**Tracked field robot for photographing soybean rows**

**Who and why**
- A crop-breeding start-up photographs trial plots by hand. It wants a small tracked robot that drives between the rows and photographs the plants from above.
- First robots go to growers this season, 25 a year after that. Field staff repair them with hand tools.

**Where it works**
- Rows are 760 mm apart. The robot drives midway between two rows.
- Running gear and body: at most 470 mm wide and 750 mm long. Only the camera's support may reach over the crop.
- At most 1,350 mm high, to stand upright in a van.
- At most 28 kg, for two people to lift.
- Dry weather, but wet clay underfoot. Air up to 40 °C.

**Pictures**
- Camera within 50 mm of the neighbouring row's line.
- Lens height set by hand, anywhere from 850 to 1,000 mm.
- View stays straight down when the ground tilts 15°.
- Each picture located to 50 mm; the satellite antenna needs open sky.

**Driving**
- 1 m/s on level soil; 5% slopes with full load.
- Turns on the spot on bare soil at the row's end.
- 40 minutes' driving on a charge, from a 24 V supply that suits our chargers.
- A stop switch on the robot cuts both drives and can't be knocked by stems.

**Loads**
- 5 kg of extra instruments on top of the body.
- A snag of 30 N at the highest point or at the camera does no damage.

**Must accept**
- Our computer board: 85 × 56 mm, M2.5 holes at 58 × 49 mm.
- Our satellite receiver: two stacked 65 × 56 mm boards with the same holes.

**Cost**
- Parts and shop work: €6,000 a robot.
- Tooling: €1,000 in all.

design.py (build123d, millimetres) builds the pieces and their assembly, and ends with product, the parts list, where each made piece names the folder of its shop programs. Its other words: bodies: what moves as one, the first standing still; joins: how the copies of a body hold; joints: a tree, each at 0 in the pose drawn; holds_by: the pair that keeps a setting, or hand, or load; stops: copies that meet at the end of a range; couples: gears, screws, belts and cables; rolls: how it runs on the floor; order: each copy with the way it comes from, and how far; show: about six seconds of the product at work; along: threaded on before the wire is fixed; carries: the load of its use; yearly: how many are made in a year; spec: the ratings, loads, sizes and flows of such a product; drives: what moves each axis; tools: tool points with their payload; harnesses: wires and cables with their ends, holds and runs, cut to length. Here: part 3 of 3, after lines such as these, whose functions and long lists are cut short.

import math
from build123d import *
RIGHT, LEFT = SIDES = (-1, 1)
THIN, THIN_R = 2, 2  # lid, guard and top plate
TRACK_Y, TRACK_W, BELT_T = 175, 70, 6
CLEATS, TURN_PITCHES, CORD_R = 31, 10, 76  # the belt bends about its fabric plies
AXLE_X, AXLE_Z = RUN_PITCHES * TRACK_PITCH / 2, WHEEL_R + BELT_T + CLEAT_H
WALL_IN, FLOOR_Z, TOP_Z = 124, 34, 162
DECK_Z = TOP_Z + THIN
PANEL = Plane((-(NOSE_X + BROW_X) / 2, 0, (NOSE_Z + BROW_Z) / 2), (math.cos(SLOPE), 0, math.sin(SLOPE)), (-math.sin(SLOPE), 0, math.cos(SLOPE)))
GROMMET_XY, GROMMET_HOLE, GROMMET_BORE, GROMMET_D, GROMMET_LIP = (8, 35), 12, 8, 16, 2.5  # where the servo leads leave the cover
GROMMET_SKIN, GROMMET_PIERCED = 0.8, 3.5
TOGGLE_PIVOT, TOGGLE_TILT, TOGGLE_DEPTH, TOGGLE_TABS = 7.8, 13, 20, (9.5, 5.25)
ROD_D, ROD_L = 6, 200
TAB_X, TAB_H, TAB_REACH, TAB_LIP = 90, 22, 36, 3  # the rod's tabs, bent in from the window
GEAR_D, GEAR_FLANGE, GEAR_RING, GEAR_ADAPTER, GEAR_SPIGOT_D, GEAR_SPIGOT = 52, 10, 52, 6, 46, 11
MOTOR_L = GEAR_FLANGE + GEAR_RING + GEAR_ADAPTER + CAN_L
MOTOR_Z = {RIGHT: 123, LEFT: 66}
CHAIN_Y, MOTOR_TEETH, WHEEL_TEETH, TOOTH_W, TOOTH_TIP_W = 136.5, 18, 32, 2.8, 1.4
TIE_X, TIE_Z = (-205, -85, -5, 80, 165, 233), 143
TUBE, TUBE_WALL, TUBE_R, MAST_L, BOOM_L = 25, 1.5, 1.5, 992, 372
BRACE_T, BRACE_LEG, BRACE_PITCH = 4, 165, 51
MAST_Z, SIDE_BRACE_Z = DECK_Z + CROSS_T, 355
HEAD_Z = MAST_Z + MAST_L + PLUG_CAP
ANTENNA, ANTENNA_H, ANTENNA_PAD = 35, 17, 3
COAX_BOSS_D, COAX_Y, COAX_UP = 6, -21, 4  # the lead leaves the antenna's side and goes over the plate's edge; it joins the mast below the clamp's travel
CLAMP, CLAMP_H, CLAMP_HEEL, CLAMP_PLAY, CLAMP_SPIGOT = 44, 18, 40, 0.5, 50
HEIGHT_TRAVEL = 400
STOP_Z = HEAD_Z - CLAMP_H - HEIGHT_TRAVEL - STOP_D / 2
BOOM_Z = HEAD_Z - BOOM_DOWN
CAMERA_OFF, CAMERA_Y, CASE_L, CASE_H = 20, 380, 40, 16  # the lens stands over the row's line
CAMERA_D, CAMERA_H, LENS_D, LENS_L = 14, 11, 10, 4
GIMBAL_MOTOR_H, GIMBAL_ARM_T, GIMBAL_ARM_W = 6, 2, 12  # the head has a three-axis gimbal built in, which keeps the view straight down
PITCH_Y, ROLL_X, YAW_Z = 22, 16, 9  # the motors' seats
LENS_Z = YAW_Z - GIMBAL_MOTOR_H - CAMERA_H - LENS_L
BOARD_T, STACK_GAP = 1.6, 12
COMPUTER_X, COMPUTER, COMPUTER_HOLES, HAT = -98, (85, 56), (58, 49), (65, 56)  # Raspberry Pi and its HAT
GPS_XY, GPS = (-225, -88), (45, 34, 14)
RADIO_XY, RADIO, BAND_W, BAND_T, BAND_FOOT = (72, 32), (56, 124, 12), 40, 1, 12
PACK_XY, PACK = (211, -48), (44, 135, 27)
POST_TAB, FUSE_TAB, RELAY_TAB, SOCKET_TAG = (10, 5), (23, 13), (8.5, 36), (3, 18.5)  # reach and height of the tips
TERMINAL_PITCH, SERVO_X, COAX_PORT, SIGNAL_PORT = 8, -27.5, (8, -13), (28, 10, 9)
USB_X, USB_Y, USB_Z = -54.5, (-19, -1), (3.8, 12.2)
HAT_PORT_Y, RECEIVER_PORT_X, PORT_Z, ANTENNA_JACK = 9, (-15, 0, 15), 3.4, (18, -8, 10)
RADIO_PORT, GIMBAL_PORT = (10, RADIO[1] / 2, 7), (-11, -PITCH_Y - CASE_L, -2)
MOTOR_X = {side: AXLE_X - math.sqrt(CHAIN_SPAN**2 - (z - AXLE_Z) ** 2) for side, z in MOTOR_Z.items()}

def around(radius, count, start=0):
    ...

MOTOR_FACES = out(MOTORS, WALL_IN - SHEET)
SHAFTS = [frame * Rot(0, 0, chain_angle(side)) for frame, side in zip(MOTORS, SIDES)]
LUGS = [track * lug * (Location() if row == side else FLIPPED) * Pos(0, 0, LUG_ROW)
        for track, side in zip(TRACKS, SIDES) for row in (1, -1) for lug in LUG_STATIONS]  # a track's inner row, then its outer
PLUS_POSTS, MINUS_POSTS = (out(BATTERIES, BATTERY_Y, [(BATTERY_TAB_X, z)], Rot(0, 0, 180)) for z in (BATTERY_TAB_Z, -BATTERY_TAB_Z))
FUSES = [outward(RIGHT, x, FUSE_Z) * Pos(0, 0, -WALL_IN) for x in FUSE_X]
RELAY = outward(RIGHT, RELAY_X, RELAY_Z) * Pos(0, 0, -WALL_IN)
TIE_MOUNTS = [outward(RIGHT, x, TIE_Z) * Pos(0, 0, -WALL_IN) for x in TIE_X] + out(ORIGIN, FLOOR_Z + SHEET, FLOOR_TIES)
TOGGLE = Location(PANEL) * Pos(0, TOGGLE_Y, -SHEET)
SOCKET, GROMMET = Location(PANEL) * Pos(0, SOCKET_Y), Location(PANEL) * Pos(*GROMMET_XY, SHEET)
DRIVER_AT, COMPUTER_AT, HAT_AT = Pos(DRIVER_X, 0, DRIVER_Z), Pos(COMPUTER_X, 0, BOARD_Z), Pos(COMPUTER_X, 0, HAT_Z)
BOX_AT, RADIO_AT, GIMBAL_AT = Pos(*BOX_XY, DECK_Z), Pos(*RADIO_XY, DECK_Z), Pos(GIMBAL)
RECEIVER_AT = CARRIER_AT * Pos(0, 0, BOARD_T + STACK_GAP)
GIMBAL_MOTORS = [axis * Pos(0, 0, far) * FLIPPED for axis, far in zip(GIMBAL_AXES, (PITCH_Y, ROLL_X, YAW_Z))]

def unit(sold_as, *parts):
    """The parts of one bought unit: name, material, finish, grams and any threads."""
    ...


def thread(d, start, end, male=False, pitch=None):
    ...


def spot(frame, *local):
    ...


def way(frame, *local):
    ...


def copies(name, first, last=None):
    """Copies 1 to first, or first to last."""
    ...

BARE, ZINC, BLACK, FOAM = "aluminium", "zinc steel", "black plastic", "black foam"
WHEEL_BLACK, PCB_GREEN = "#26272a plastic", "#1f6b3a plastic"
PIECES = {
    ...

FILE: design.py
    **unit("toggle switch M12, on-on, DPDT, 10 A", ("Toggle bush", "brass", "nickel", 8, thread(12, (0, 0, 0.5), (0, 0, 12), male=True, pitch=1)),
           ("Toggle case", "thermoset plastic", BLACK, 15), ("Toggle lever", "brass", "chrome", 5.5)),
    **unit("DC barrel socket, panel 5.5 x 2.5, M12, 30 V 5 A", ("Charge socket", "PA6", BLACK, 3, thread(12, (0, 0, 0), (0, 0, -14), male=True, pitch=1))),
    **unit("blade fuse holder with 15 A fuse, 32 V", ("Main fuse holder", "PA6", BLACK, 14)),
    **unit("blade fuse holder with 5 A fuse, 32 V", ("Small fuse holder", "PA6", BLACK, 14)),
    **unit("relay 24 V 40 A with coil diode and mounting ear", ("Relay", "PA6", BLACK, 35)),
    **unit("two-channel motor driver 24 V, 2 x 25 A, servo pulse input, with a current limit and an overload timer for each motor",
           ("Driver heat sink", "aluminium", BARE, 60), ("Driver board", "FR4", PCB_GREEN, 12), ("Driver parts", "PA6", BLACK, 24)),
    **unit("single-board computer 85 x 56, 5 V 5 W", ("Computer board", "FR4", PCB_GREEN, 18), ("Computer ports", "steel", "nickel", 18), ("Computer chips", "PA6", BLACK, 9)),
    **unit("autopilot HAT with GPS, barometer, gyroscopes, accelerometers and magnetometers, 5 V 0.7 W",
           ("Autopilot board", "FR4", "#2b3330 plastic", 13), ("Autopilot chips", "PA6", BLACK, 5), ("Autopilot ports", "PA6", "#d8d4c4 plastic", 2),
           ("Autopilot contacts", "brass", "nickel", 3)),
    **unit("RTK GNSS receiver board 65 x 56, 5 V 2.9 W", ("Receiver board", "FR4", "#4a4a48 plastic", 13), ("Receiver parts", "steel", "nickel", 10),
           ("Receiver ports", "PA6", "#d8d4c4 plastic", 2), ("Receiver jack", "brass", "brass", 3)),
    **unit("stacking carrier 65 x 56 for the RTK receiver, with its header", ("Carrier board", "FR4", PCB_GREEN, 12), ("Carrier parts", "PA6", BLACK, 4)),
    **unit("clear adhesive-lined heat-shrink sleeve 24 / 8, 32 long", ("Converter sleeve", "polyolefin", "clear", 0.9)),

    **unit("long-range USB Wi-Fi radio with built-in aerial, 5 V 2 W", ("Radio", "ASA", "#d5dae2 plastic", 85)),
    **unit("active RTK GNSS antenna with coax lead", ("RTK antenna", "ASA", "#45484c plastic", 60)),
    **unit("active GPS patch antenna with adhesive pad and coax lead", ("GPS antenna", "ASA", BLACK, 35)),
    **unit("lithium polymer pack 12 V (3S) 5 Ah with protection board, thermistor and hook-and-loop pad", ("Lid battery", "PVC", "#3b2a86 plastic", 380)),
    **unit("miniature colour camera, 1 megapixel, 78 degree lens, with built-in three-axis gimbal: brushless motors with Hall encoders, controller, inertial sensor; USB 5 V 3 W",
           ("Gimbal base", "ASA", BLACK, 18), ("Gimbal stator", "steel", "black paint", 2), ("Gimbal rotor", "steel", "black paint", 2),
           ("Gimbal pitch arm", "aluminium", "black paint", 3), ("Gimbal roll arm", "aluminium", "black paint", 2), ("Camera", "ASA", BLACK, 4)),
}

WALLS, HUBS = ["Right wall-1", "Left wall-1"], copies("Idler hub", 2) + copies("Wheel sprocket", 2)
NAMES = {RIGHT: "right", LEFT: "left"}
# Axles get 30 N m and the shoulder screws 6. Set screws, axle nuts and screws in tapped metal take medium threadlocker, but not idler axles and jack screws.
JOINS = [
    *[[wall, other, "weld"] for k, wall in enumerate(WALLS, 1) for other in ("Hull-1", "Rim-1", f"Pocket-{k}")],  # TIG, in a jig that lines up the axle holes
    ["Rim-1", "Hull-1", "weld"],
    *[[nut, "Rim-1", "press"] for nut in copies("Clinch nut M4", 16) + copies("Clinch nut M6", 2)],
    *[[part, "Lid-1", "press"] for part in copies("Lid standoff", 4)],
    *[[insert, "Receiver box-1", "press"] for insert in copies("Insert M4", 2) + copies("Post insert", 4)],  # pressed in hot
    *[[nut, "Left wall-1", "press"] for nut in copies("Clinch nut M4", 17, 20)],
    *[[nut, wall, "press"] for k, wall in enumerate(WALLS, 1) for nut in copies("Clinch nut M5", 2 * k - 1, 2 * k)],
    *[[f"Bearing outer ring-{k + j}", hub, "press"] for k, hub in enumerate(HUBS, 1) for j in (0, 4)],
    *[[f"Guide pin-{k}", f"Axle block-{k}", "press"] for k in (1, 2)],
    *[[pad, f"Pocket-{k}", "glue"] for k in (1, 2) for pad in (*copies("End pad", 2 * k - 1, 2 * k), f"Top pad-{k}", f"Back pad-{k}")],
    *[[mount, "Left wall-1" if k < len(TIE_X) else "Hull-1", "glue"] for k, mount in enumerate(copies("Tie mount", len(TIE_MOUNTS)))],
    *[[part, "Lid-1", "glue"] for part in ("GPS antenna-1", "Radio-1", "Converter sleeve-1")],  # double-sided tape, with a primer on the sleeve
    *[[part, "Lid-1", "glue"] for part in ("Lid battery-1", "Radio band-1")],  # these peel off self-adhesive hook-and-loop pads
    *[[f"Battery {pole}-{k}", f"Drive battery-{k}", "glue"] for k in (1, 2) for pole in ("plus", "minus")],  # the battery's maker seals them in with epoxy
    ["Antenna pad-1", "Top plate-1", "glue"], ["RTK antenna-1", "Antenna pad-1", "glue"],
    ["Spring pin-1", "Mast plug-1", "press"], ["Spring pin-1", "Mast-1", "press"], ["Stop pin-1", "Mast-1", "press"],
    *[[tie, part, "tie"] for tie in copies("Gimbal tie", 2) for part in ("Boom-1", "Gimbal base-1")],
    ["Gimbal base-1", "Boom-1", "glue"],  # double-sided tape keeps it from creeping under the ties
    ["Converter sleeve-1", "Converter board-1", "glue"],  # by the sleeve's own lining
    ["Computer ports-1", "Computer board-1", "solder"], ["Autopilot contacts-1", "Autopilot board-1", "solder"],
    *[[part, "Receiver board-1", "solder"] for part in ("Receiver parts-1", "Receiver jack-1")],
]

UP, DOWN, FORE, AFT = [0, 0, 1], [0, 0, -1], [1, 0, 0], [-1, 0, 0]
OFF_PANEL, THROUGH_HATCH = list(PANEL.z_dir), ([70, 0, 0], [0, 0, 120])


def put(what, source, travel):
    return {"put": [what] if isinstance(what, str) else what, "from": source, "travel": travel}


def led_in(what, *path):
    return {"put": [what] if isinstance(what, str) else what, "path": list(path)}


def wheel_group(k, side):
    """Wheels 1 and 2 are the idlers, 3 and 4 the drive wheels; everything goes onto the hub from its outer end."""
    outer, bolts = [0, side, 0], (1, 3) if side == RIGHT else (4, 6)
    discs = [f"Inner disc-{k - 2}", f"@tyre {k - 2}"] if k > 2 else [f"Wheel disc-{k}"]
    stack = [[f"Bearing outer ring-{k}", f"Bearing inner ring-{k}"], f"Outer spacer-{k}", f"Inner spacer-{k}", [f"Bearing outer ring-{k + 4}", f"Bearing inner ring-{k + 4}"],
             *discs, f"Side disc-{k}", copies("Drive wheel bolt" if k > 2 else "Idler bolt", *bolts)]
    tyred = [{"group": f"tyre {k - 2}", "steps": [{"put": [f"Drive disc-{k - 2}"]}, put(f"Drive tyre-{k - 2}", [0, -side, 0], 30)]}] * (k > 2)
    return {"group": f"wheel {k}", "steps": [{"put": [HUBS[k - 1]]}, *tyred, *[put(part, outer, 65) for part in stack]]}


def side_steps(k, side):
    """Axles, tensioner and motor of one side; a flat spanner reaches the motor's bolts between wall and chain with the track on."""
    outer = [0, side, 0]
    motor = [f"Gearmotor {part}-{k}" for part in ("flange", "ring gear", "adapter", "can", "shaft")]
    return [
        {"group": f"block {k}", "steps": [{"put": [f"Axle block-{k}"]}, put(f"Guide pin-{k}", outer, 20)]},
        led_in(f"@block {k}", [0, -side * 25, 0], [40, 0, 0], [0, 0, 120]), put([f"Axle-{k}", f"Axle-{k + 2}"], outer, 25),
        *[led_in(f"Axle {part}-{k}", [0, -side * 25, 0], [-40, 0, 0], [0, 0, 120]) for part in ("washer", "nut")],
        {"group": f"jack {k}", "steps": [{"put": [f"Jack screw-{k}"]}, put(f"Nut M6-{k}", AFT, 90), put(f"Jack lug-{k}", AFT, 80)]},
        put(f"@jack {k}", outer, 80), put(copies("Jack bolt", 2 * k - 1, 2 * k), outer, 40),
        {"group": f"motor {k}", "steps": [{"put": motor}, put(f"Motor plate-{k}", outer, 35)]},
        led_in(f"@motor {k}", [0, -side * 48, 0], [0, 0, 140]), *[put(copies(f"Motor {part}", 4 * k - 3, 4 * k), outer, 25) for part in ("washer", "screw")],
        put(f"Motor sprocket-{k}", outer, 25), put(f"Set screw-{k + 4}", way(SHAFTS[k - 1], 1, 0, 0), 12),
    ]


def lug_steps(row, edge):
    """A row of lugs is slid in from the belt's edge and screwed on from outside; those that face one way go on together."""
    facing = {}
    for n in range(row * CLEATS, (row + 1) * CLEATS):
        facing.setdefault(tuple(round(v, 4) for v in way(LUGS[n], 0, 1, 0)), []).append(n + 1)
    return [step for source, lugs in facing.items() for step in (put([f"Lug-{n}" for n in lugs], edge, 30),
                                                                 put([f"Lug screw-{2 * n - j}" for n in lugs for j in (1, 0)], list(source), 20))]


def track_steps(k, side):
    """A track is built round its wheels on the bench, slid onto both axles and jacked to 160 N a run; the chain is closed with its connecting link."""
    outer, wheels = [0, side, 0], (k, k + 2)
    steps = [{"put": [f"Track belt-{k}"]}, *lug_steps(2 * k - 2, [0, -side, 0]), *[step for n in wheels for step in (wheel_group(n, side), put(f"@wheel {n}", outer, 90))],
             *lug_steps(2 * k - 1, outer)]
    return [{"group": f"track {k}", "steps": steps}, put(f"@track {k}", outer, 90), put([f"End spacer-{n}" for n in wheels], outer, 30),
            put([f"Collar-{n}" for n in wheels], outer, 20), put([f"Set screw-{n}" for n in wheels], UP, 15), {"put": [f"Chain-{k}"], "in_place": "wound"}]


def battery_steps(k, side):
    inward, lift = [0, -side * 105, 0], [0, 0, 130]
    nuts = copies("Nut M6", 4 * k - 1, 4 * k + 2)
    return [
        *[led_in(f"End pad-{2 * k - 1 + j}", [side * (40 - 80 * j), 0, 0], inward, lift) for j in (0, 1)],
        led_in(f"Top pad-{k}", inward, lift), led_in(f"Back pad-{k}", inward, lift),
        led_in([f"Drive battery-{k}", f"Battery plus-{k}", f"Battery minus-{k}"], inward, lift),
        {"group": f"rod {k}", "steps": [{"put": [f"Battery rod-{k}"]}, *[put(nut, FORE if j < 2 else AFT, 25) for j, nut in enumerate(nuts)]]},
        led_in(f"@rod {k}", [0, 0, TAB_LIP + ROD_D / 2 + 1], [0, -side * 30, 0], [0, 0, 120]),
    ]


GIMBAL_PARTS = ["Gimbal base-1", *copies("Gimbal stator", 3), *copies("Gimbal rotor", 3), "Gimbal pitch arm-1", "Gimbal roll arm-1", "Camera-1"]
ORDER = [
    # the clinch nuts are pressed into the loose sheets, before the tub is welded
    {"group": "right wall", "steps": [{"put": ["Right wall-1"]}, put(copies("Clinch nut M5", 2), [0, 1, 0], 15)]},
    {"group": "left wall", "steps": [{"put": ["Left wall-1"]}, put(copies("Clinch nut M5", 3, 4), [0, -1, 0], 15), put(copies("Clinch nut M4", 17, 20), [0, 1, 0], 15)]},
    {"group": "rim", "steps": [{"put": ["Rim-1"]}, put(copies("Clinch nut M4", 16) + copies("Clinch nut M6", 2), DOWN, 15)]},
    {"put": ["Hull-1"]}, put("@right wall", [0, -1, 0], 50), put("@left wall", [0, 1, 0], 50), put("Pocket-1", [0, -1, 0], 20), put("Pocket-2", [0, 1, 0], 20),
    put("@rim", UP, 20), put(copies("Tie mount", len(TIE_X) + 1, len(TIE_MOUNTS)), UP, 140),
    put("Cover plate-1", OFF_PANEL, 15), put(copies("Cover screw", 4), OFF_PANEL, 15), put("Grommet-1", OFF_PANEL, 15),
    led_in(["Toggle bush-1", "Toggle case-1", "Toggle lever-1"], way(TOGGLE, 0, 0, -13), way(TOGGLE, -5, 0, -20), *THROUGH_HATCH),
    *[led_in(part, way(TOGGLE, 0, 0, 10), way(TOGGLE, 6, 0, 25)) for part in ("Switch guard-1", "Panel nut-1")],
    put("Charge socket-1", OFF_PANEL, 25), led_in("Panel nut-2", way(SOCKET, 0, 0, -20), *THROUGH_HATCH),
    put("Carry strap-1", AFT, 20), put(copies("Strap anchor", 2), UP, 60), put(copies("Strap anchor", 3, 4), AFT, 20),
    put(copies("Anchor washer", 4), AFT, 15), put(copies("Anchor screw", 4), AFT, 30),
    *[led_in(copies("Lock nut M4", k, k + 1), [15, 0, 0], [0, -side * 30, 0], *THROUGH_HATCH) for k, side in ((1, LEFT), (3, RIGHT))],
    {"group": "driver", "steps": [{"put": ["Driver heat sink-1", "Driver board-1", "Driver parts-1"]},  # its mode and limits are set on the bench
                                  put(copies("Driver standoff", 4), DOWN, 15), put(copies("Driver screw", 4), UP, 30)]},
    led_in("@driver", [0, 0, 10], [-60, 0, 0], [0, 0, 130]), put(copies("Floor screw", 4), DOWN, 15),
    *side_steps(2, LEFT), *side_steps(1, RIGHT),
    led_in(["Main fuse holder-1", *copies("Small fuse holder", 2), "Relay-1"], [0, -30, 0], [0, 0, 110]), led_in(copies("Wall screw", 4), [0, -45, 0], [0, 0, 110]),
    led_in(copies("Tie mount", len(TIE_X)), [0, -30, 0], [0, 0, 40]),
    *track_steps(1, RIGHT), *track_steps(2, LEFT), *battery_steps(1, RIGHT), *battery_steps(2, LEFT),
    {"group": "lid", "steps": [
        {"put": ["Lid-1"]}, put(copies("Lid standoff", 4), DOWN, 15),
        put(["Computer board-1", "Computer ports-1", "Computer chips-1"], UP, 20), put(copies("Stack post", 4), UP, 20),
        put(["Autopilot board-1", "Autopilot chips-1", "Autopilot ports-1", "Autopilot contacts-1"], UP, 20), put(copies("Board screw", 4), UP, 15),
        {"group": "power module", "steps": [{"put": ["Converter board-1"]}, put("Converter sleeve-1", AFT, 40)]}, put("@power module", UP, 30),  # its leads are soldered on first
        {"group": "receiver box", "steps": [{"put": ["Receiver box-1"]}, put(copies("Insert M4", 2), DOWN, 15), put(copies("Post insert", 4), UP, 25)]},
        put("@receiver box", UP, 20), put(copies("Lid screw", 17, 18), DOWN, 15), put(["Carrier board-1", "Carrier parts-1"], UP, 30), put(copies("Stack post", 5, 8), UP, 25),
        put([f"Receiver {part}-1" for part in ("board", "parts", "ports", "jack")], UP, 20),
        put(copies("Receiver screw", 4), UP, 15), put(["Radio-1", "GPS antenna-1", "Lid battery-1"], UP, 20), put("Radio band-1", UP, 20),
        put("Cross strap-1", UP, 40), put(copies("Corner brace", 2), UP, 40), put(copies("Foot bolt", 2), UP, 35), put("Mast core-1", UP, 180),
        put("Mast-1", UP, 360), put("Corner brace-3", [0, 1, 0], 20), put(copies("Mast bolt", 4), [0, -1, 0], 50), put(copies("Lock nut M6", 4), [0, 1, 0], 25),
        put("Core washer-1", DOWN, 15), put("Core screw-1", DOWN, 40), put("Stop pin-1", AFT, 40)]},
    put("@lid", UP, 40), put(copies("Lid screw", 16), UP, 15), put(copies("Rim bolt", 2), UP, 35),  # for fuses and batteries, lid and mast lift off as one, with one plug to pull
    {"group": "boom", "steps": [
        {"put": ["Boom clamp-1"]}, put("Clamp nut-1", [0, 1, 0], 15), put("Boom washer-5", [0, -1, 0], 20), put("Clamp screw-1", [0, -1, 0], 40),
        put("Boom-1", [0, 1, 0], 60), put(copies("Boom washer", 2), AFT, 15), put(copies("Cross screw", 2), AFT, 40),
        put(copies("Boom washer", 3, 4), FORE, 15), put(copies("Lock nut M4", 5, 6), FORE, 15),
        put(GIMBAL_PARTS, FORE, 40), {"put": copies("Gimbal tie", 2), "in_place": "tied"}]},
    put("Mast plug-1", UP, 25), put("Spring pin-1", [0, -1, 0], 30), put("@boom", UP, 60), put("Top plate-1", UP, 60), put(copies("Plate screw", 2), UP, 20),
    put("Antenna pad-1", UP, 15), put("RTK antenna-1", UP, 15),
]


def running_bodies(k, side):
    bolts = (3 * k - 2, 3 * k)
    wheel = lambda n: [f"Side disc-{n}", HUBS[n - 1], f"Outer spacer-{n}", f"Bearing outer ring-{n}", f"Bearing outer ring-{n + 4}"]
    return {
        f"{NAMES[side]} drive": [*wheel(k + 2), f"Inner disc-{k}", f"Drive disc-{k}", f"Drive tyre-{k}", *copies("Drive wheel bolt", *bolts)],
        f"{NAMES[side]} idler": [*wheel(k), f"Wheel disc-{k}", *copies("Idler bolt", *bolts)],
        f"{NAMES[side]} motor": [f"Gearmotor shaft-{k}", f"Motor sprocket-{k}", f"Set screw-{k + 4}"],
    }


def hinge(name, on, at, axis, **more):
    return {"name": name, "type": "hinge", "on": on, "moves": name, "at": list(at), "axis": axis, **more}


# ---------------------------------------------------------------- wiring
# 24 V: two 12 V 8 Ah blocks in series; 6 A running, 18 A for the seconds of the motors' peak, which the blade fuse bears.
#   15 A fuse, relay and driver on AWG14; driver outputs M1 and M2 to the right and left gearmotor on twisted AWG14.
#   The driver limits each motor to 9 A, and after 10 s above its rated 3 A holds it to that, so a jammed track cannot overheat it.
#   5 A fuse, toggle and relay coil on AWG18: the guarded toggle is the stop, and off cuts both drives.
#   5 A fuse, the toggle's second pole and the charge socket on AWG18: 2 A, only while the drives are off.
# 12 V: lid pack, 1.3 A, by an XT60 pair to the in-line converter, which has a 3 A fuse.
# 5 V: converter, 3 A. Autopilot and computer take 2.1 A and feed radio, gimbal and camera by USB; the RTK receiver takes 0.6 A.
# Signals: two servo leads from the autopilot to the driver, which stops when the pulses cease; a serial line to the receiver; coax from each antenna.
# Camera: one USB cable brings supply and data to its case, whose controller works the pitch motor directly. Two loops of fine wire cross the pitch and
#   roll axes with the other motors' phases, supply, I2C for encoders and inertial sensor, and the image data on a pair of micro coax, screens on GND.
#   They come ready laid in the bought unit and go on inside its arms and through the yaw motor's hollow shaft
# Where two wires share a pin they are crimped together, in a twin ferrule or the next size of receptacle.


def end(on, by, frame, at, out, row=None, **more):
    """A plug or terminal, given in the frame of the piece that carries it."""
    return {"on": on, "by": by, "at": spot(frame, *at), "out": way(frame, *out), **({"row": way(frame, *row)} if row else {}), **more}


def tabs(on, by, frame, z, pins, **more):
    """Tabs that end at that height on a unit's z axis."""
    return end(on, by, frame, (0, 0, z), (0, 0, math.copysign(1, z)), pins={name: spot(frame, x, y, z) for name, (x, y) in pins.items()}, **more)


def battery_tab(name, posts, k):
    return end(f"{name}-{k}", "spade 6.3", posts[k - 1], (POST_TAB[0], 0, -POST_TAB[1]), FORE)


def fuse_tab(k, side):
    return end(["Main fuse holder-1", *copies("Small fuse holder", 2)][k], "spade 6.3", FUSES[k], (0, side * FUSE_TAB[0], FUSE_TAB[1]), (0, side, 0))


def driver_terminals(k):
    """The supply's pair lies in the middle, a motor's on each side of it."""
    return end("Driver parts-1", "ferrule", DRIVER_AT, (-31.5, 2 * k * TERMINAL_PITCH, 10), AFT, (0, -1, 0), pitch=TERMINAL_PITCH)


def mounted(k, bundle):
    return {"tie": f"Tie mount-{k}", "at": spot(TIE_MOUNTS[k - 1], 0, 0, 5 + bundle / 2), "along": FORE}


def taped(on, at, along):
    return {"by": "tape", "on": on, "at": at, "along": along}


def tied(on, at, along):
    return {"tie": on, "at": at, "along": along}


def gimbal_loop(name, start, finish, length, motors):
    """A loop from the top of one part of the gimbal (copy, place) to the top of the next."""
    nets = [*(f"{axis} {phase}" for axis in motors for phase in "UVW"), "+5V", "GND", "SCL", "SDA"]
    return {"name": name, "after": "Gimbal tie-1",
            "ends": {key: end(on, "lead", GIMBAL_AT, at, UP) for key, (on, at) in (("a", start), ("b", finish))},
            "runs": [["a", length, "b"]],
            "wires": [[net, f"a.{pin}", f"b.{pin}", "AWG36 PTFE black", 0.01 if net in ("SCL", "SDA") else 0.12] for pin, net in enumerate(nets, 1)],
            "cables": [{"kind": "black micro coax AWG42, screened, 45 ohm", "d": 0.3, "from": "a", "to": "b", "cores": [[net, str(pin), str(pin), "black", 0.02]]}
                       for pin, net in enumerate(("D-", "D+"), len(nets) + 1)]}


ACROSS, MAST_FACE, BRACE_TOP = [0, 1, 0], TUBE / 2, MAST_Z + BRACE_T
PACK_PLUG = [52, -52, MAST_Z]
HARNESSES = [
    {"name": "Battery lead", "after": "@rod 2",
     "ends": {"plus": battery_tab("Battery plus", PLUS_POSTS, 2), "main": fuse_tab(0, -1), "coil": fuse_tab(1, -1), "charge": fuse_tab(2, -1)},
     "holds": {"floor": mounted(10, 4)},
     "runs": [["plus", 145, [-15, 80, 100], [-25, 60, 62], "floor", 90, [-122, 98, 42], "main", 36, [-135, 111, 48], "coil", 36, [-153, 111, 48], "charge"]],
     "wires": [["BAT+", "plus.1", "main.1", "AWG14 silicone red", 6], ["BAT+", "main.1", "coil.1", "AWG16 silicone red", 2],
               ["BAT+", "coil.1", "charge.1", "AWG16 silicone red", 2]]},
    {"name": "Series link", "after": "@rod 2",
     "ends": {"left": battery_tab("Battery minus", MINUS_POSTS, 2), "right": battery_tab("Battery plus", PLUS_POSTS, 1)},
     "holds": {"floor": mounted(9, 4)},
     "runs": [["left", 130, [-10, 80, 56], [22, 52, 46], "floor", 270, [98, 15, 42], [85, -40, 42], [20, -65, 60], [10, -85, 95], "right"]],
     "wires": [["MID", "left.1", "right.1", "AWG14 silicone white", 6]]},
    {"name": "Right motor lead", "after": "@motor 1",
     "ends": {"motor": end("Gearmotor can-1", "lead", MOTOR_FACES[0], (18, 0, -MOTOR_L), DOWN), "driver": driver_terminals(1)},
     "runs": [{"via": ["motor", 135, [168, 68, 112], [180, 50, 80], [192, 20, 64], "driver"], "cover": "twisted"}],
     "wires": [["M1A", "driver.1", "motor.1", "AWG14 silicone red", 3], ["M1B", "driver.2", "motor.2", "AWG14 silicone black", 3]]},
    {"name": "Left motor lead", "after": "@motor 2",
     "ends": {"motor": end("Gearmotor can-2", "lead", MOTOR_FACES[1], (-18, 0, -MOTOR_L), DOWN), "driver": driver_terminals(-1)},
     "runs": [{"via": ["motor", 115, [168, -70, 64], [184, -48, 62], [194, -20, 62], "driver"], "cover": "twisted"}],
     "wires": [["M2A", "driver.1", "motor.1", "AWG14 silicone red", 3], ["M2B", "driver.2", "motor.2", "AWG14 silicone black", 3]]},
    {"name": "Tub loom", "after": "@rod 2",
     "ends": {
         "main": fuse_tab(0, 1), "coil": fuse_tab(1, 1), "charge": fuse_tab(2, 1), "minus": battery_tab("Battery minus", MINUS_POSTS, 1),
         "toggle": tabs("Toggle case-1", "spade 6.3", TOGGLE, -TOGGLE_DEPTH - 8, {"1": (-TOGGLE_TABS[0], -TOGGLE_TABS[1]), "2": (0, -TOGGLE_TABS[1]),
                                                                                 "5": (0, TOGGLE_TABS[1]), "6": TOGGLE_TABS}),
         "socket": tabs("Charge socket-1", "solder", SOCKET, -SOCKET_TAG[1], {"pin": (0, -SOCKET_TAG[0]), "sleeve": (0, SOCKET_TAG[0])}),
         "relay": tabs("Relay-1", "spade 6.3", RELAY, RELAY_TAB[1], dict(zip(("85", "30", "86", "87"), around(RELAY_TAB[0], 4)))),
         "driver": driver_terminals(0),
         "signal": end("Driver parts-1", "pluggable 3.81 4", DRIVER_AT * Pos(0, 0, 3 + BOARD_T), SIGNAL_PORT, UP, ACROSS, fitted_in_place=True),
         "servo": end("Autopilot chips-1", "Dupont 2x3", HAT_AT, (SERVO_X, 14, BOARD_T + 2.5), UP, FORE, after="Rim bolt-1")},
     "holds": {**{f"t{k}": mounted(k, 7) for k in range(1, 6)}, "t6": mounted(6, 3), "f1": mounted(7, 4), "f2": mounted(8, 4),
               "cover": {"by": "Grommet-1", "at": spot(GROMMET, 0, 0, GROMMET_LIP - GROMMET_SKIN / 2), "along": OFF_PANEL},
               "lid": {**taped("Lid-1", [-235, 70, DECK_Z + 1.8], FORE), "after": "Rim bolt-1"}},
     "runs": [{"via": ["toggle", 280, [-215, -70, 92], [-200, -10, 100], [-228, 60, 120], [-232, 100, 140], "t1"], "cover": "ties"},
              ["t1", 119, "t2", 79, "t3", 84, "t4", 84, "t5",
               130, [198, 90, 142], [208, 54, 122], "relay", 125, [200, 50, 96], [184, 10, 84], "driver",
               145, [192, -8, 44], [192, -72, 40], "f2", 115, "f1", 105, [8, -68, 48], [4, -88, 57], "minus"],
              ["socket", 110, [-255, 92, 112], "t1"], ["t1", 80, [-165, 106, 150], "coil"], ["t1", 52, "charge"], ["main", 50, "t2"],
              ["t5", 67, "t6"], {"via": ["t6", 165, [268, 95, 132], [276, 30, 112], "signal"], "cover": "twisted"},
              {"via": ["t1", 154, [-238, 98, 146], [-246, 50, 122], "cover", 106, [-295, 50, 170], "lid", 155, [-150, 26, 218], "servo"], "cover": "twisted"}],
     "wires": [["+24V", "main.1", "relay.30", "AWG14 silicone red", 6], ["B+", "relay.87", "driver.1", "AWG14 silicone red", 6],
               ["GND", "minus.1", "driver.2", "AWG14 silicone black", 6], ["GND", "driver.2", "relay.85", "AWG18 silicone black", 2],
               ["GND", "relay.85", "socket.sleeve", "AWG18 silicone black", 2],
               ["KEY", "coil.1", "toggle.2", "AWG18 silicone red", 0.1], ["COIL", "toggle.1", "relay.86", "AWG18 silicone red", 0.1],
               ["CHARGE", "charge.1", "toggle.5", "AWG18 silicone red", 2], ["CHARGER", "toggle.6", "socket.pin", "AWG18 silicone red", 2],
               *[[net, f"servo.{3 * k + pin}", f"signal.{terminal}", f"AWG26 {colour}", 0.01] for k in (0, 1)
                 for net, pin, terminal, colour in ((f"S{k + 1}", 1, 3 + k, "white"), ("SERVO 5V", 2, 2, "red"), ("GND", 3, 1, "black"))]]},
    {"name": "Pack lead", "after": "Foot bolt-1",
     "ends": {"pack": end("Lid battery-1", "lead", Pos(*PACK_XY, DECK_Z), (-PACK[0] / 2, 58, 18), AFT),
              "plug": {"by": "XT60", "at": PACK_PLUG, "out": FORE, "row": ACROSS, "mates": "Converter lead.plug"}},
     "holds": {"lid": taped("Lid-1", [138, -24, DECK_Z + 3.8], ACROSS)},
     "runs": [["pack", 72, "lid", 100, [112, -56, 174], "plug"]],
     "wires": [["BATT", "pack.1", "plug.1", "AWG14 silicone red", 1.3], ["GND", "pack.2", "plug.2", "AWG14 silicone black", 1.3]]},
    {"name": "Converter lead", "after": "Foot bolt-1",
     "ends": {"plug": {"by": "XT60", "at": PACK_PLUG, "out": AFT, "row": ACROSS, "mates": "Pack lead.plug"}, "board": {"board": "Converter board-1", "ref": "J1", "out": FORE}},
     "holds": {"foot": taped("Corner brace-1", [0, -50, BRACE_TOP + 2.5], FORE)},
     "runs": [["plug", 40, "foot", 46, [-17, -46, 187], "board"]],
     "wires": [["BATT", "plug.1", "board.1", "AWG18 silicone red", 1.3], ["GND", "plug.2", "board.2", "AWG18 silicone black", 1.3]]},
    {"name": "Autopilot supply", "after": "Foot bolt-1",
     "ends": {"board": {"board": "Converter board-1", "ref": "J2", "out": AFT},
              "hat": end("Autopilot contacts-1", "CLIK-Mate 6", HAT_AT, (HAT[0] / 2, -HAT_PORT_Y, BOARD_T + PORT_Z), FORE, ACROSS)},
     "runs": [["board", 80, [-67, -36, 178], [-52, -30, 192], [-46, -15, 191], "hat"]],
     "wires": [*[["+5V", "board.1", f"hat.{pin}", "AWG26 silicone red", 1.1] for pin in (1, 2)],
               *[["GND", "board.2", f"hat.{pin}", "AWG26 silicone black", 1.1] for pin in (5, 6)]]},
    {"name": "Receiver lead", "after": "Foot bolt-1",
     "ends": {"board": {"board": "Converter board-1", "ref": "J3", "out": AFT},
              "hat": end("Autopilot contacts-1", "JST GH 6", HAT_AT, (HAT[0] / 2, HAT_PORT_Y, BOARD_T + PORT_Z), FORE, ACROSS),
              "rtk": end("Receiver ports-1", "JST GH 6", RECEIVER_AT, (RECEIVER_PORT_X[0], -HAT[1] / 2, BOARD_T + PORT_Z), (0, -1, 0), FORE)},
     "holds": {"foot": taped("Corner brace-1", [0, -34, BRACE_TOP + 1.6], FORE), "lid": taped("Lid-1", [116, 10, DECK_Z + 1.6], ACROSS)},
     "runs": [["board", 95, [-68, -45, 176], [-52, -42, 184], [-24, -35, 190], "foot", 165, [60, -37, 168], [108, -30, 166], "lid", 110, [124, 28, 176], [144, 22, 204], [164, 24, 217], "rtk"],
              ["hat", 85, [-42, 4, 187], [-30, -24, 190], "foot"]],
     "wires": [["+5V", "board.1", "rtk.1", "AWG26 silicone red", 0.6], ["GND", "board.2", "rtk.6", "AWG26 silicone black", 0.6],
               ["TX>RX", "hat.2", "rtk.3", "AWG26 silicone orange", 0.01], ["RX>TX", "hat.3", "rtk.2", "AWG26 silicone yellow", 0.01]]},
    {"name": "Radio cable", "after": "Foot bolt-1",
     "ends": {"radio": end("Radio-1", "USB-C", RADIO_AT, RADIO_PORT, ACROSS, exit=AFT),
              "computer": end("Computer ports-1", "USB-A", COMPUTER_AT, (USB_X, USB_Y[1], BOARD_T + USB_Z[0]), AFT, ACROSS, keyed="any port serves")},
     "holds": {"foot": taped("Corner brace-2", [0, 94, BRACE_TOP + 1.6], FORE), "lid": taped("Lid-1", [-135, 46, DECK_Z + 1.6], FORE)},
     "runs": [["radio", 85, "foot", 155, "lid", 112, [-200, 22, 170], "computer"]],
     "cables": [{"kind": "black USB cable", "d": 3, "from": "computer", "to": "radio", "amps": 0.4}]},
    {"name": "GPS lead", "after": "Foot bolt-1",
     "ends": {"antenna": end("GPS antenna-1", "lead", Pos(*GPS_XY, DECK_Z), (GPS[0] / 2, 0, 4), FORE),
              "hat": end("Autopilot contacts-1", "U.FL", HAT_AT, (*COAX_PORT, BOARD_T + 1.2), UP, exit=[0, -1, 0])},
     "holds": {"lid": taped("Lid-1", [-120, -104, DECK_Z + 1], FORE)},
     "runs": [["antenna", 86, "lid", 112, [-88, -75, 174], "hat"]],
     "cables": [{"kind": "coax", "d": 1.8, "from": "antenna", "to": "hat", "amps": 0.02}]},
    {"name": "RTK lead",
     "ends": {"antenna": end("RTK antenna-1", "lead", Pos(0, 0, HEAD_Z + THIN + ANTENNA_PAD), (0, COAX_Y, COAX_UP), (0, -1, 0)),
              "rtk": end("Receiver jack-1", "SMA", RECEIVER_AT * Pos(0, 0, BOARD_T), ANTENNA_JACK, UP, exit=AFT)},
     "holds": {"plate": taped("Top plate-1", [-5, -58, HEAD_Z + THIN + 1.5], ACROSS),
               "high": taped("Mast-1", [0, -MAST_FACE - 1.5, STOP_Z - 180], UP), "low": taped("Mast-1", [9, -MAST_FACE - 1.5, 455], UP),
               "foot": taped("Mast-1", [MAST_FACE + 1.5, 0, 280], UP), "radio": taped("Radio-1", [80, 76, DECK_Z + RADIO[2] + 1.5], FORE)},
     "runs": [["antenna", 38, "plate", 633, [-5, -88, 1160], [-3, -62, 950], [-1, -37, 760], "high", 124, "low", 175, [16, -14, 380], "foot", 168, [28, 36, 196], "radio", 140, [128, 70, 205], "rtk"]],
     "cables": [{"kind": "coax", "d": 2.8, "from": "antenna", "to": "rtk", "amps": 0.05}]},
    {"name": "Camera cable",
     "ends": {"gimbal": end("Gimbal base-1", "USB-C", GIMBAL_AT, GIMBAL_PORT, (0, -1, 0), FORE),
              "computer": end("Computer ports-1", "USB-A", COMPUTER_AT, (USB_X, USB_Y[0], BOARD_T + USB_Z[0]), AFT, ACROSS, keyed="any port serves")},
     "holds": {"boom": tied("Boom-1", [MAST_FACE + 1.8, 237, BOOM_Z - 8], ACROSS), "high": tied("Mast-1", [-MAST_FACE - 1.8, 8, STOP_Z - 70], UP),
               "low": taped("Mast-1", [-MAST_FACE - 1.8, 0, 540], UP), "foot": taped("Mast-1", [-MAST_FACE - 1.8, 0, 260], UP),
               "lid": taped("Lid-1", [-110, 36, DECK_Z + 1.8], FORE)},
     "runs": [["gimbal", 64, "boom", 563, [12, 165, 1100], [-6, 100, 920], [-16, 35, 770], "high", 149, "low", 277, "foot",
               165, [-40, 30, 180], "lid", 165, [-190, 30, 176], [-210, 0, 176], "computer"]],
     "cables": [{"kind": "black USB cable", "d": 3.2, "from": "computer", "to": "gimbal", "amps": 0.6}]},
    gimbal_loop("Gimbal pitch loop", ("Gimbal base-1", (0, -30, CASE_H / 2)), ("Gimbal pitch arm-1", (0, -15, CAMERA_D / 2)), 32, ("ROLL", "YAW")),
    gimbal_loop("Gimbal roll loop", ("Gimbal pitch arm-1", (-6, -15, GIMBAL_ARM_W / 2)), ("Gimbal roll arm-1", (3, 3, YAW_Z + GIMBAL_ARM_T)), 40, ("YAW",)),
]

CHAIN_RATIO = WHEEL_TEETH / MOTOR_TEETH
MOTOR_RPM, MOTOR_RATED, MOTOR_PEAK, CHAIN_EFFICIENCY = 285, 1.7, 5, 0.97

product = {
    "name": "Tracked soybean phenotyping rover",
    "yearly": 25,
    "pieces": PIECES,
    "bodies": {
        "tub": ["Hull-1"], **running_bodies(1, RIGHT), **running_bodies(2, LEFT),
        "boom": ["Boom clamp-1", "Clamp screw-1", "Clamp nut-1", "Boom-1", *copies("Cross screw", 2), *copies("Lock nut M4", 5, 6),
                 *copies("Boom washer", 5), *copies("Gimbal tie", 2), "Gimbal base-1", "Gimbal stator-1"],
        "gimbal pitch": ["Gimbal rotor-1", "Gimbal pitch arm-1", "Gimbal stator-2"],
        "gimbal roll": ["Gimbal rotor-2", "Gimbal roll arm-1", "Gimbal stator-3"],
        "gimbal yaw": ["Gimbal rotor-3", "Camera-1"],
        "toggle": ["Toggle lever-1"],
    },
    "joins": JOINS,
    "joints": [
        *[hinge(f"{NAMES[side]} {name}", "tub", (x, side * y, z), [0, 1, 0]) for side in SIDES
          for name, x, y, z in (("drive", AXLE_X, TRACK_Y, AXLE_Z), ("idler", -AXLE_X, TRACK_Y, AXLE_Z), ("motor", MOTOR_X[side], WALL_IN - GEAR_FLANGE, MOTOR_Z[side]))],
        {"name": "camera height", "type": "slide", "on": "tub", "moves": "boom", "at": [0, 0, HEAD_Z - CLAMP_H / 2], "axis": UP,
         "range": [-HEIGHT_TRAVEL, 0], "holds_by": ["Boom clamp-1", "Mast-1"]},
        hinge("gimbal pitch", "boom", GIMBAL_MOTORS[0].position, [0, 1, 0], range=[-45, 45]),
        hinge("gimbal roll", "gimbal pitch", GIMBAL_MOTORS[1].position, FORE, range=[-40, 40]),
        hinge("gimbal yaw", "gimbal roll", GIMBAL_MOTORS[2].position, UP, range=[-150, 150]),
        # the switch's own over-centre spring holds the lever at either end
        hinge("toggle", "tub", spot(TOGGLE, 0, 0, TOGGLE_PIVOT), [0, 1, 0], range=[-2 * TOGGLE_TILT, 0], holds_by=["Toggle lever-1", "Toggle bush-1"]),
    ],
    "stops": [{"joint": "camera height", "at": 0, "between": ["Boom clamp-1", "Top plate-1"]},
              {"joint": "camera height", "at": -HEIGHT_TRAVEL, "between": ["Boom clamp-1", "Stop pin-1"]}],
    "couples": [couple for k, side in enumerate(SIDES, 1) for couple in (
        {"follows": f"{NAMES[side]} motor", "drive": f"{NAMES[side]} drive", "between": [f"Motor sprocket-{k}", f"Wheel sprocket-{k}"], "belt": f"Chain-{k}"},
        {"follows": f"{NAMES[side]} idler", "drive": f"{NAMES[side]} drive", "between": [f"Wheel disc-{k}", f"Drive tyre-{k}"], "belt": f"Track belt-{k}"})],
    "rolls": {"along": FORE, "wheels": [["right drive", "Drive tyre-1"], ["left drive", "Drive tyre-2"]]},  # all four wheels roll on the belts, and only the cleats touch the ground
    "drives": [
        *[{"joint": f"{NAMES[side]} drive", "by": [f"Gearmotor can-{k}", f"Gearmotor shaft-{k}"], "brake": False, "speed": round(6 * MOTOR_RPM / CHAIN_RATIO),
           "rated": round(MOTOR_RATED * CHAIN_RATIO * CHAIN_EFFICIENCY, 1), "peak": round(MOTOR_PEAK * CHAIN_RATIO * CHAIN_EFFICIENCY, 1)} for k, side in enumerate(SIDES, 1)],
        *[{"joint": f"gimbal {axis}", "by": [f"Gimbal stator-{k}", f"Gimbal rotor-{k}"], "rated": 0.006, "peak": 0.012, "speed": 120, "brake": False}
          for k, axis in enumerate(("pitch", "roll", "yaw"), 1)],
    ],
    "tools": [{"on": "Camera-1", "at": spot(GIMBAL_AT, 0, 0, LENS_Z), "payload_kg": 0.05},
              {"on": "Lid-1", "at": [0, 0, DECK_Z], "payload_kg": 5}],
    "carries": [{"on": ["Lid-1"], "newtons": 50}],
    "harnesses": HARNESSES,
    "order": ORDER,
    "show": [
        {"move": {"camera height": -300}, "seconds": 1.2},
        {"move": {"roll": 700, "gimbal pitch": 25, "gimbal roll": -20}, "seconds": 1.5},
        {"move": {"roll": 1400, "gimbal yaw": 90, "gimbal pitch": -25, "gimbal roll": 20}, "seconds": 1.5},
        {"move": {"camera height": 0, "gimbal yaw": 0, "gimbal pitch": 0, "gimbal roll": 0}, "seconds": 1.2},
        {"move": {"roll": 0}, "seconds": 1.6},
    ],
    "spec": {
        "grams": 24000,
        "size": [670, None, 1200], "volts": 24,
    },
}
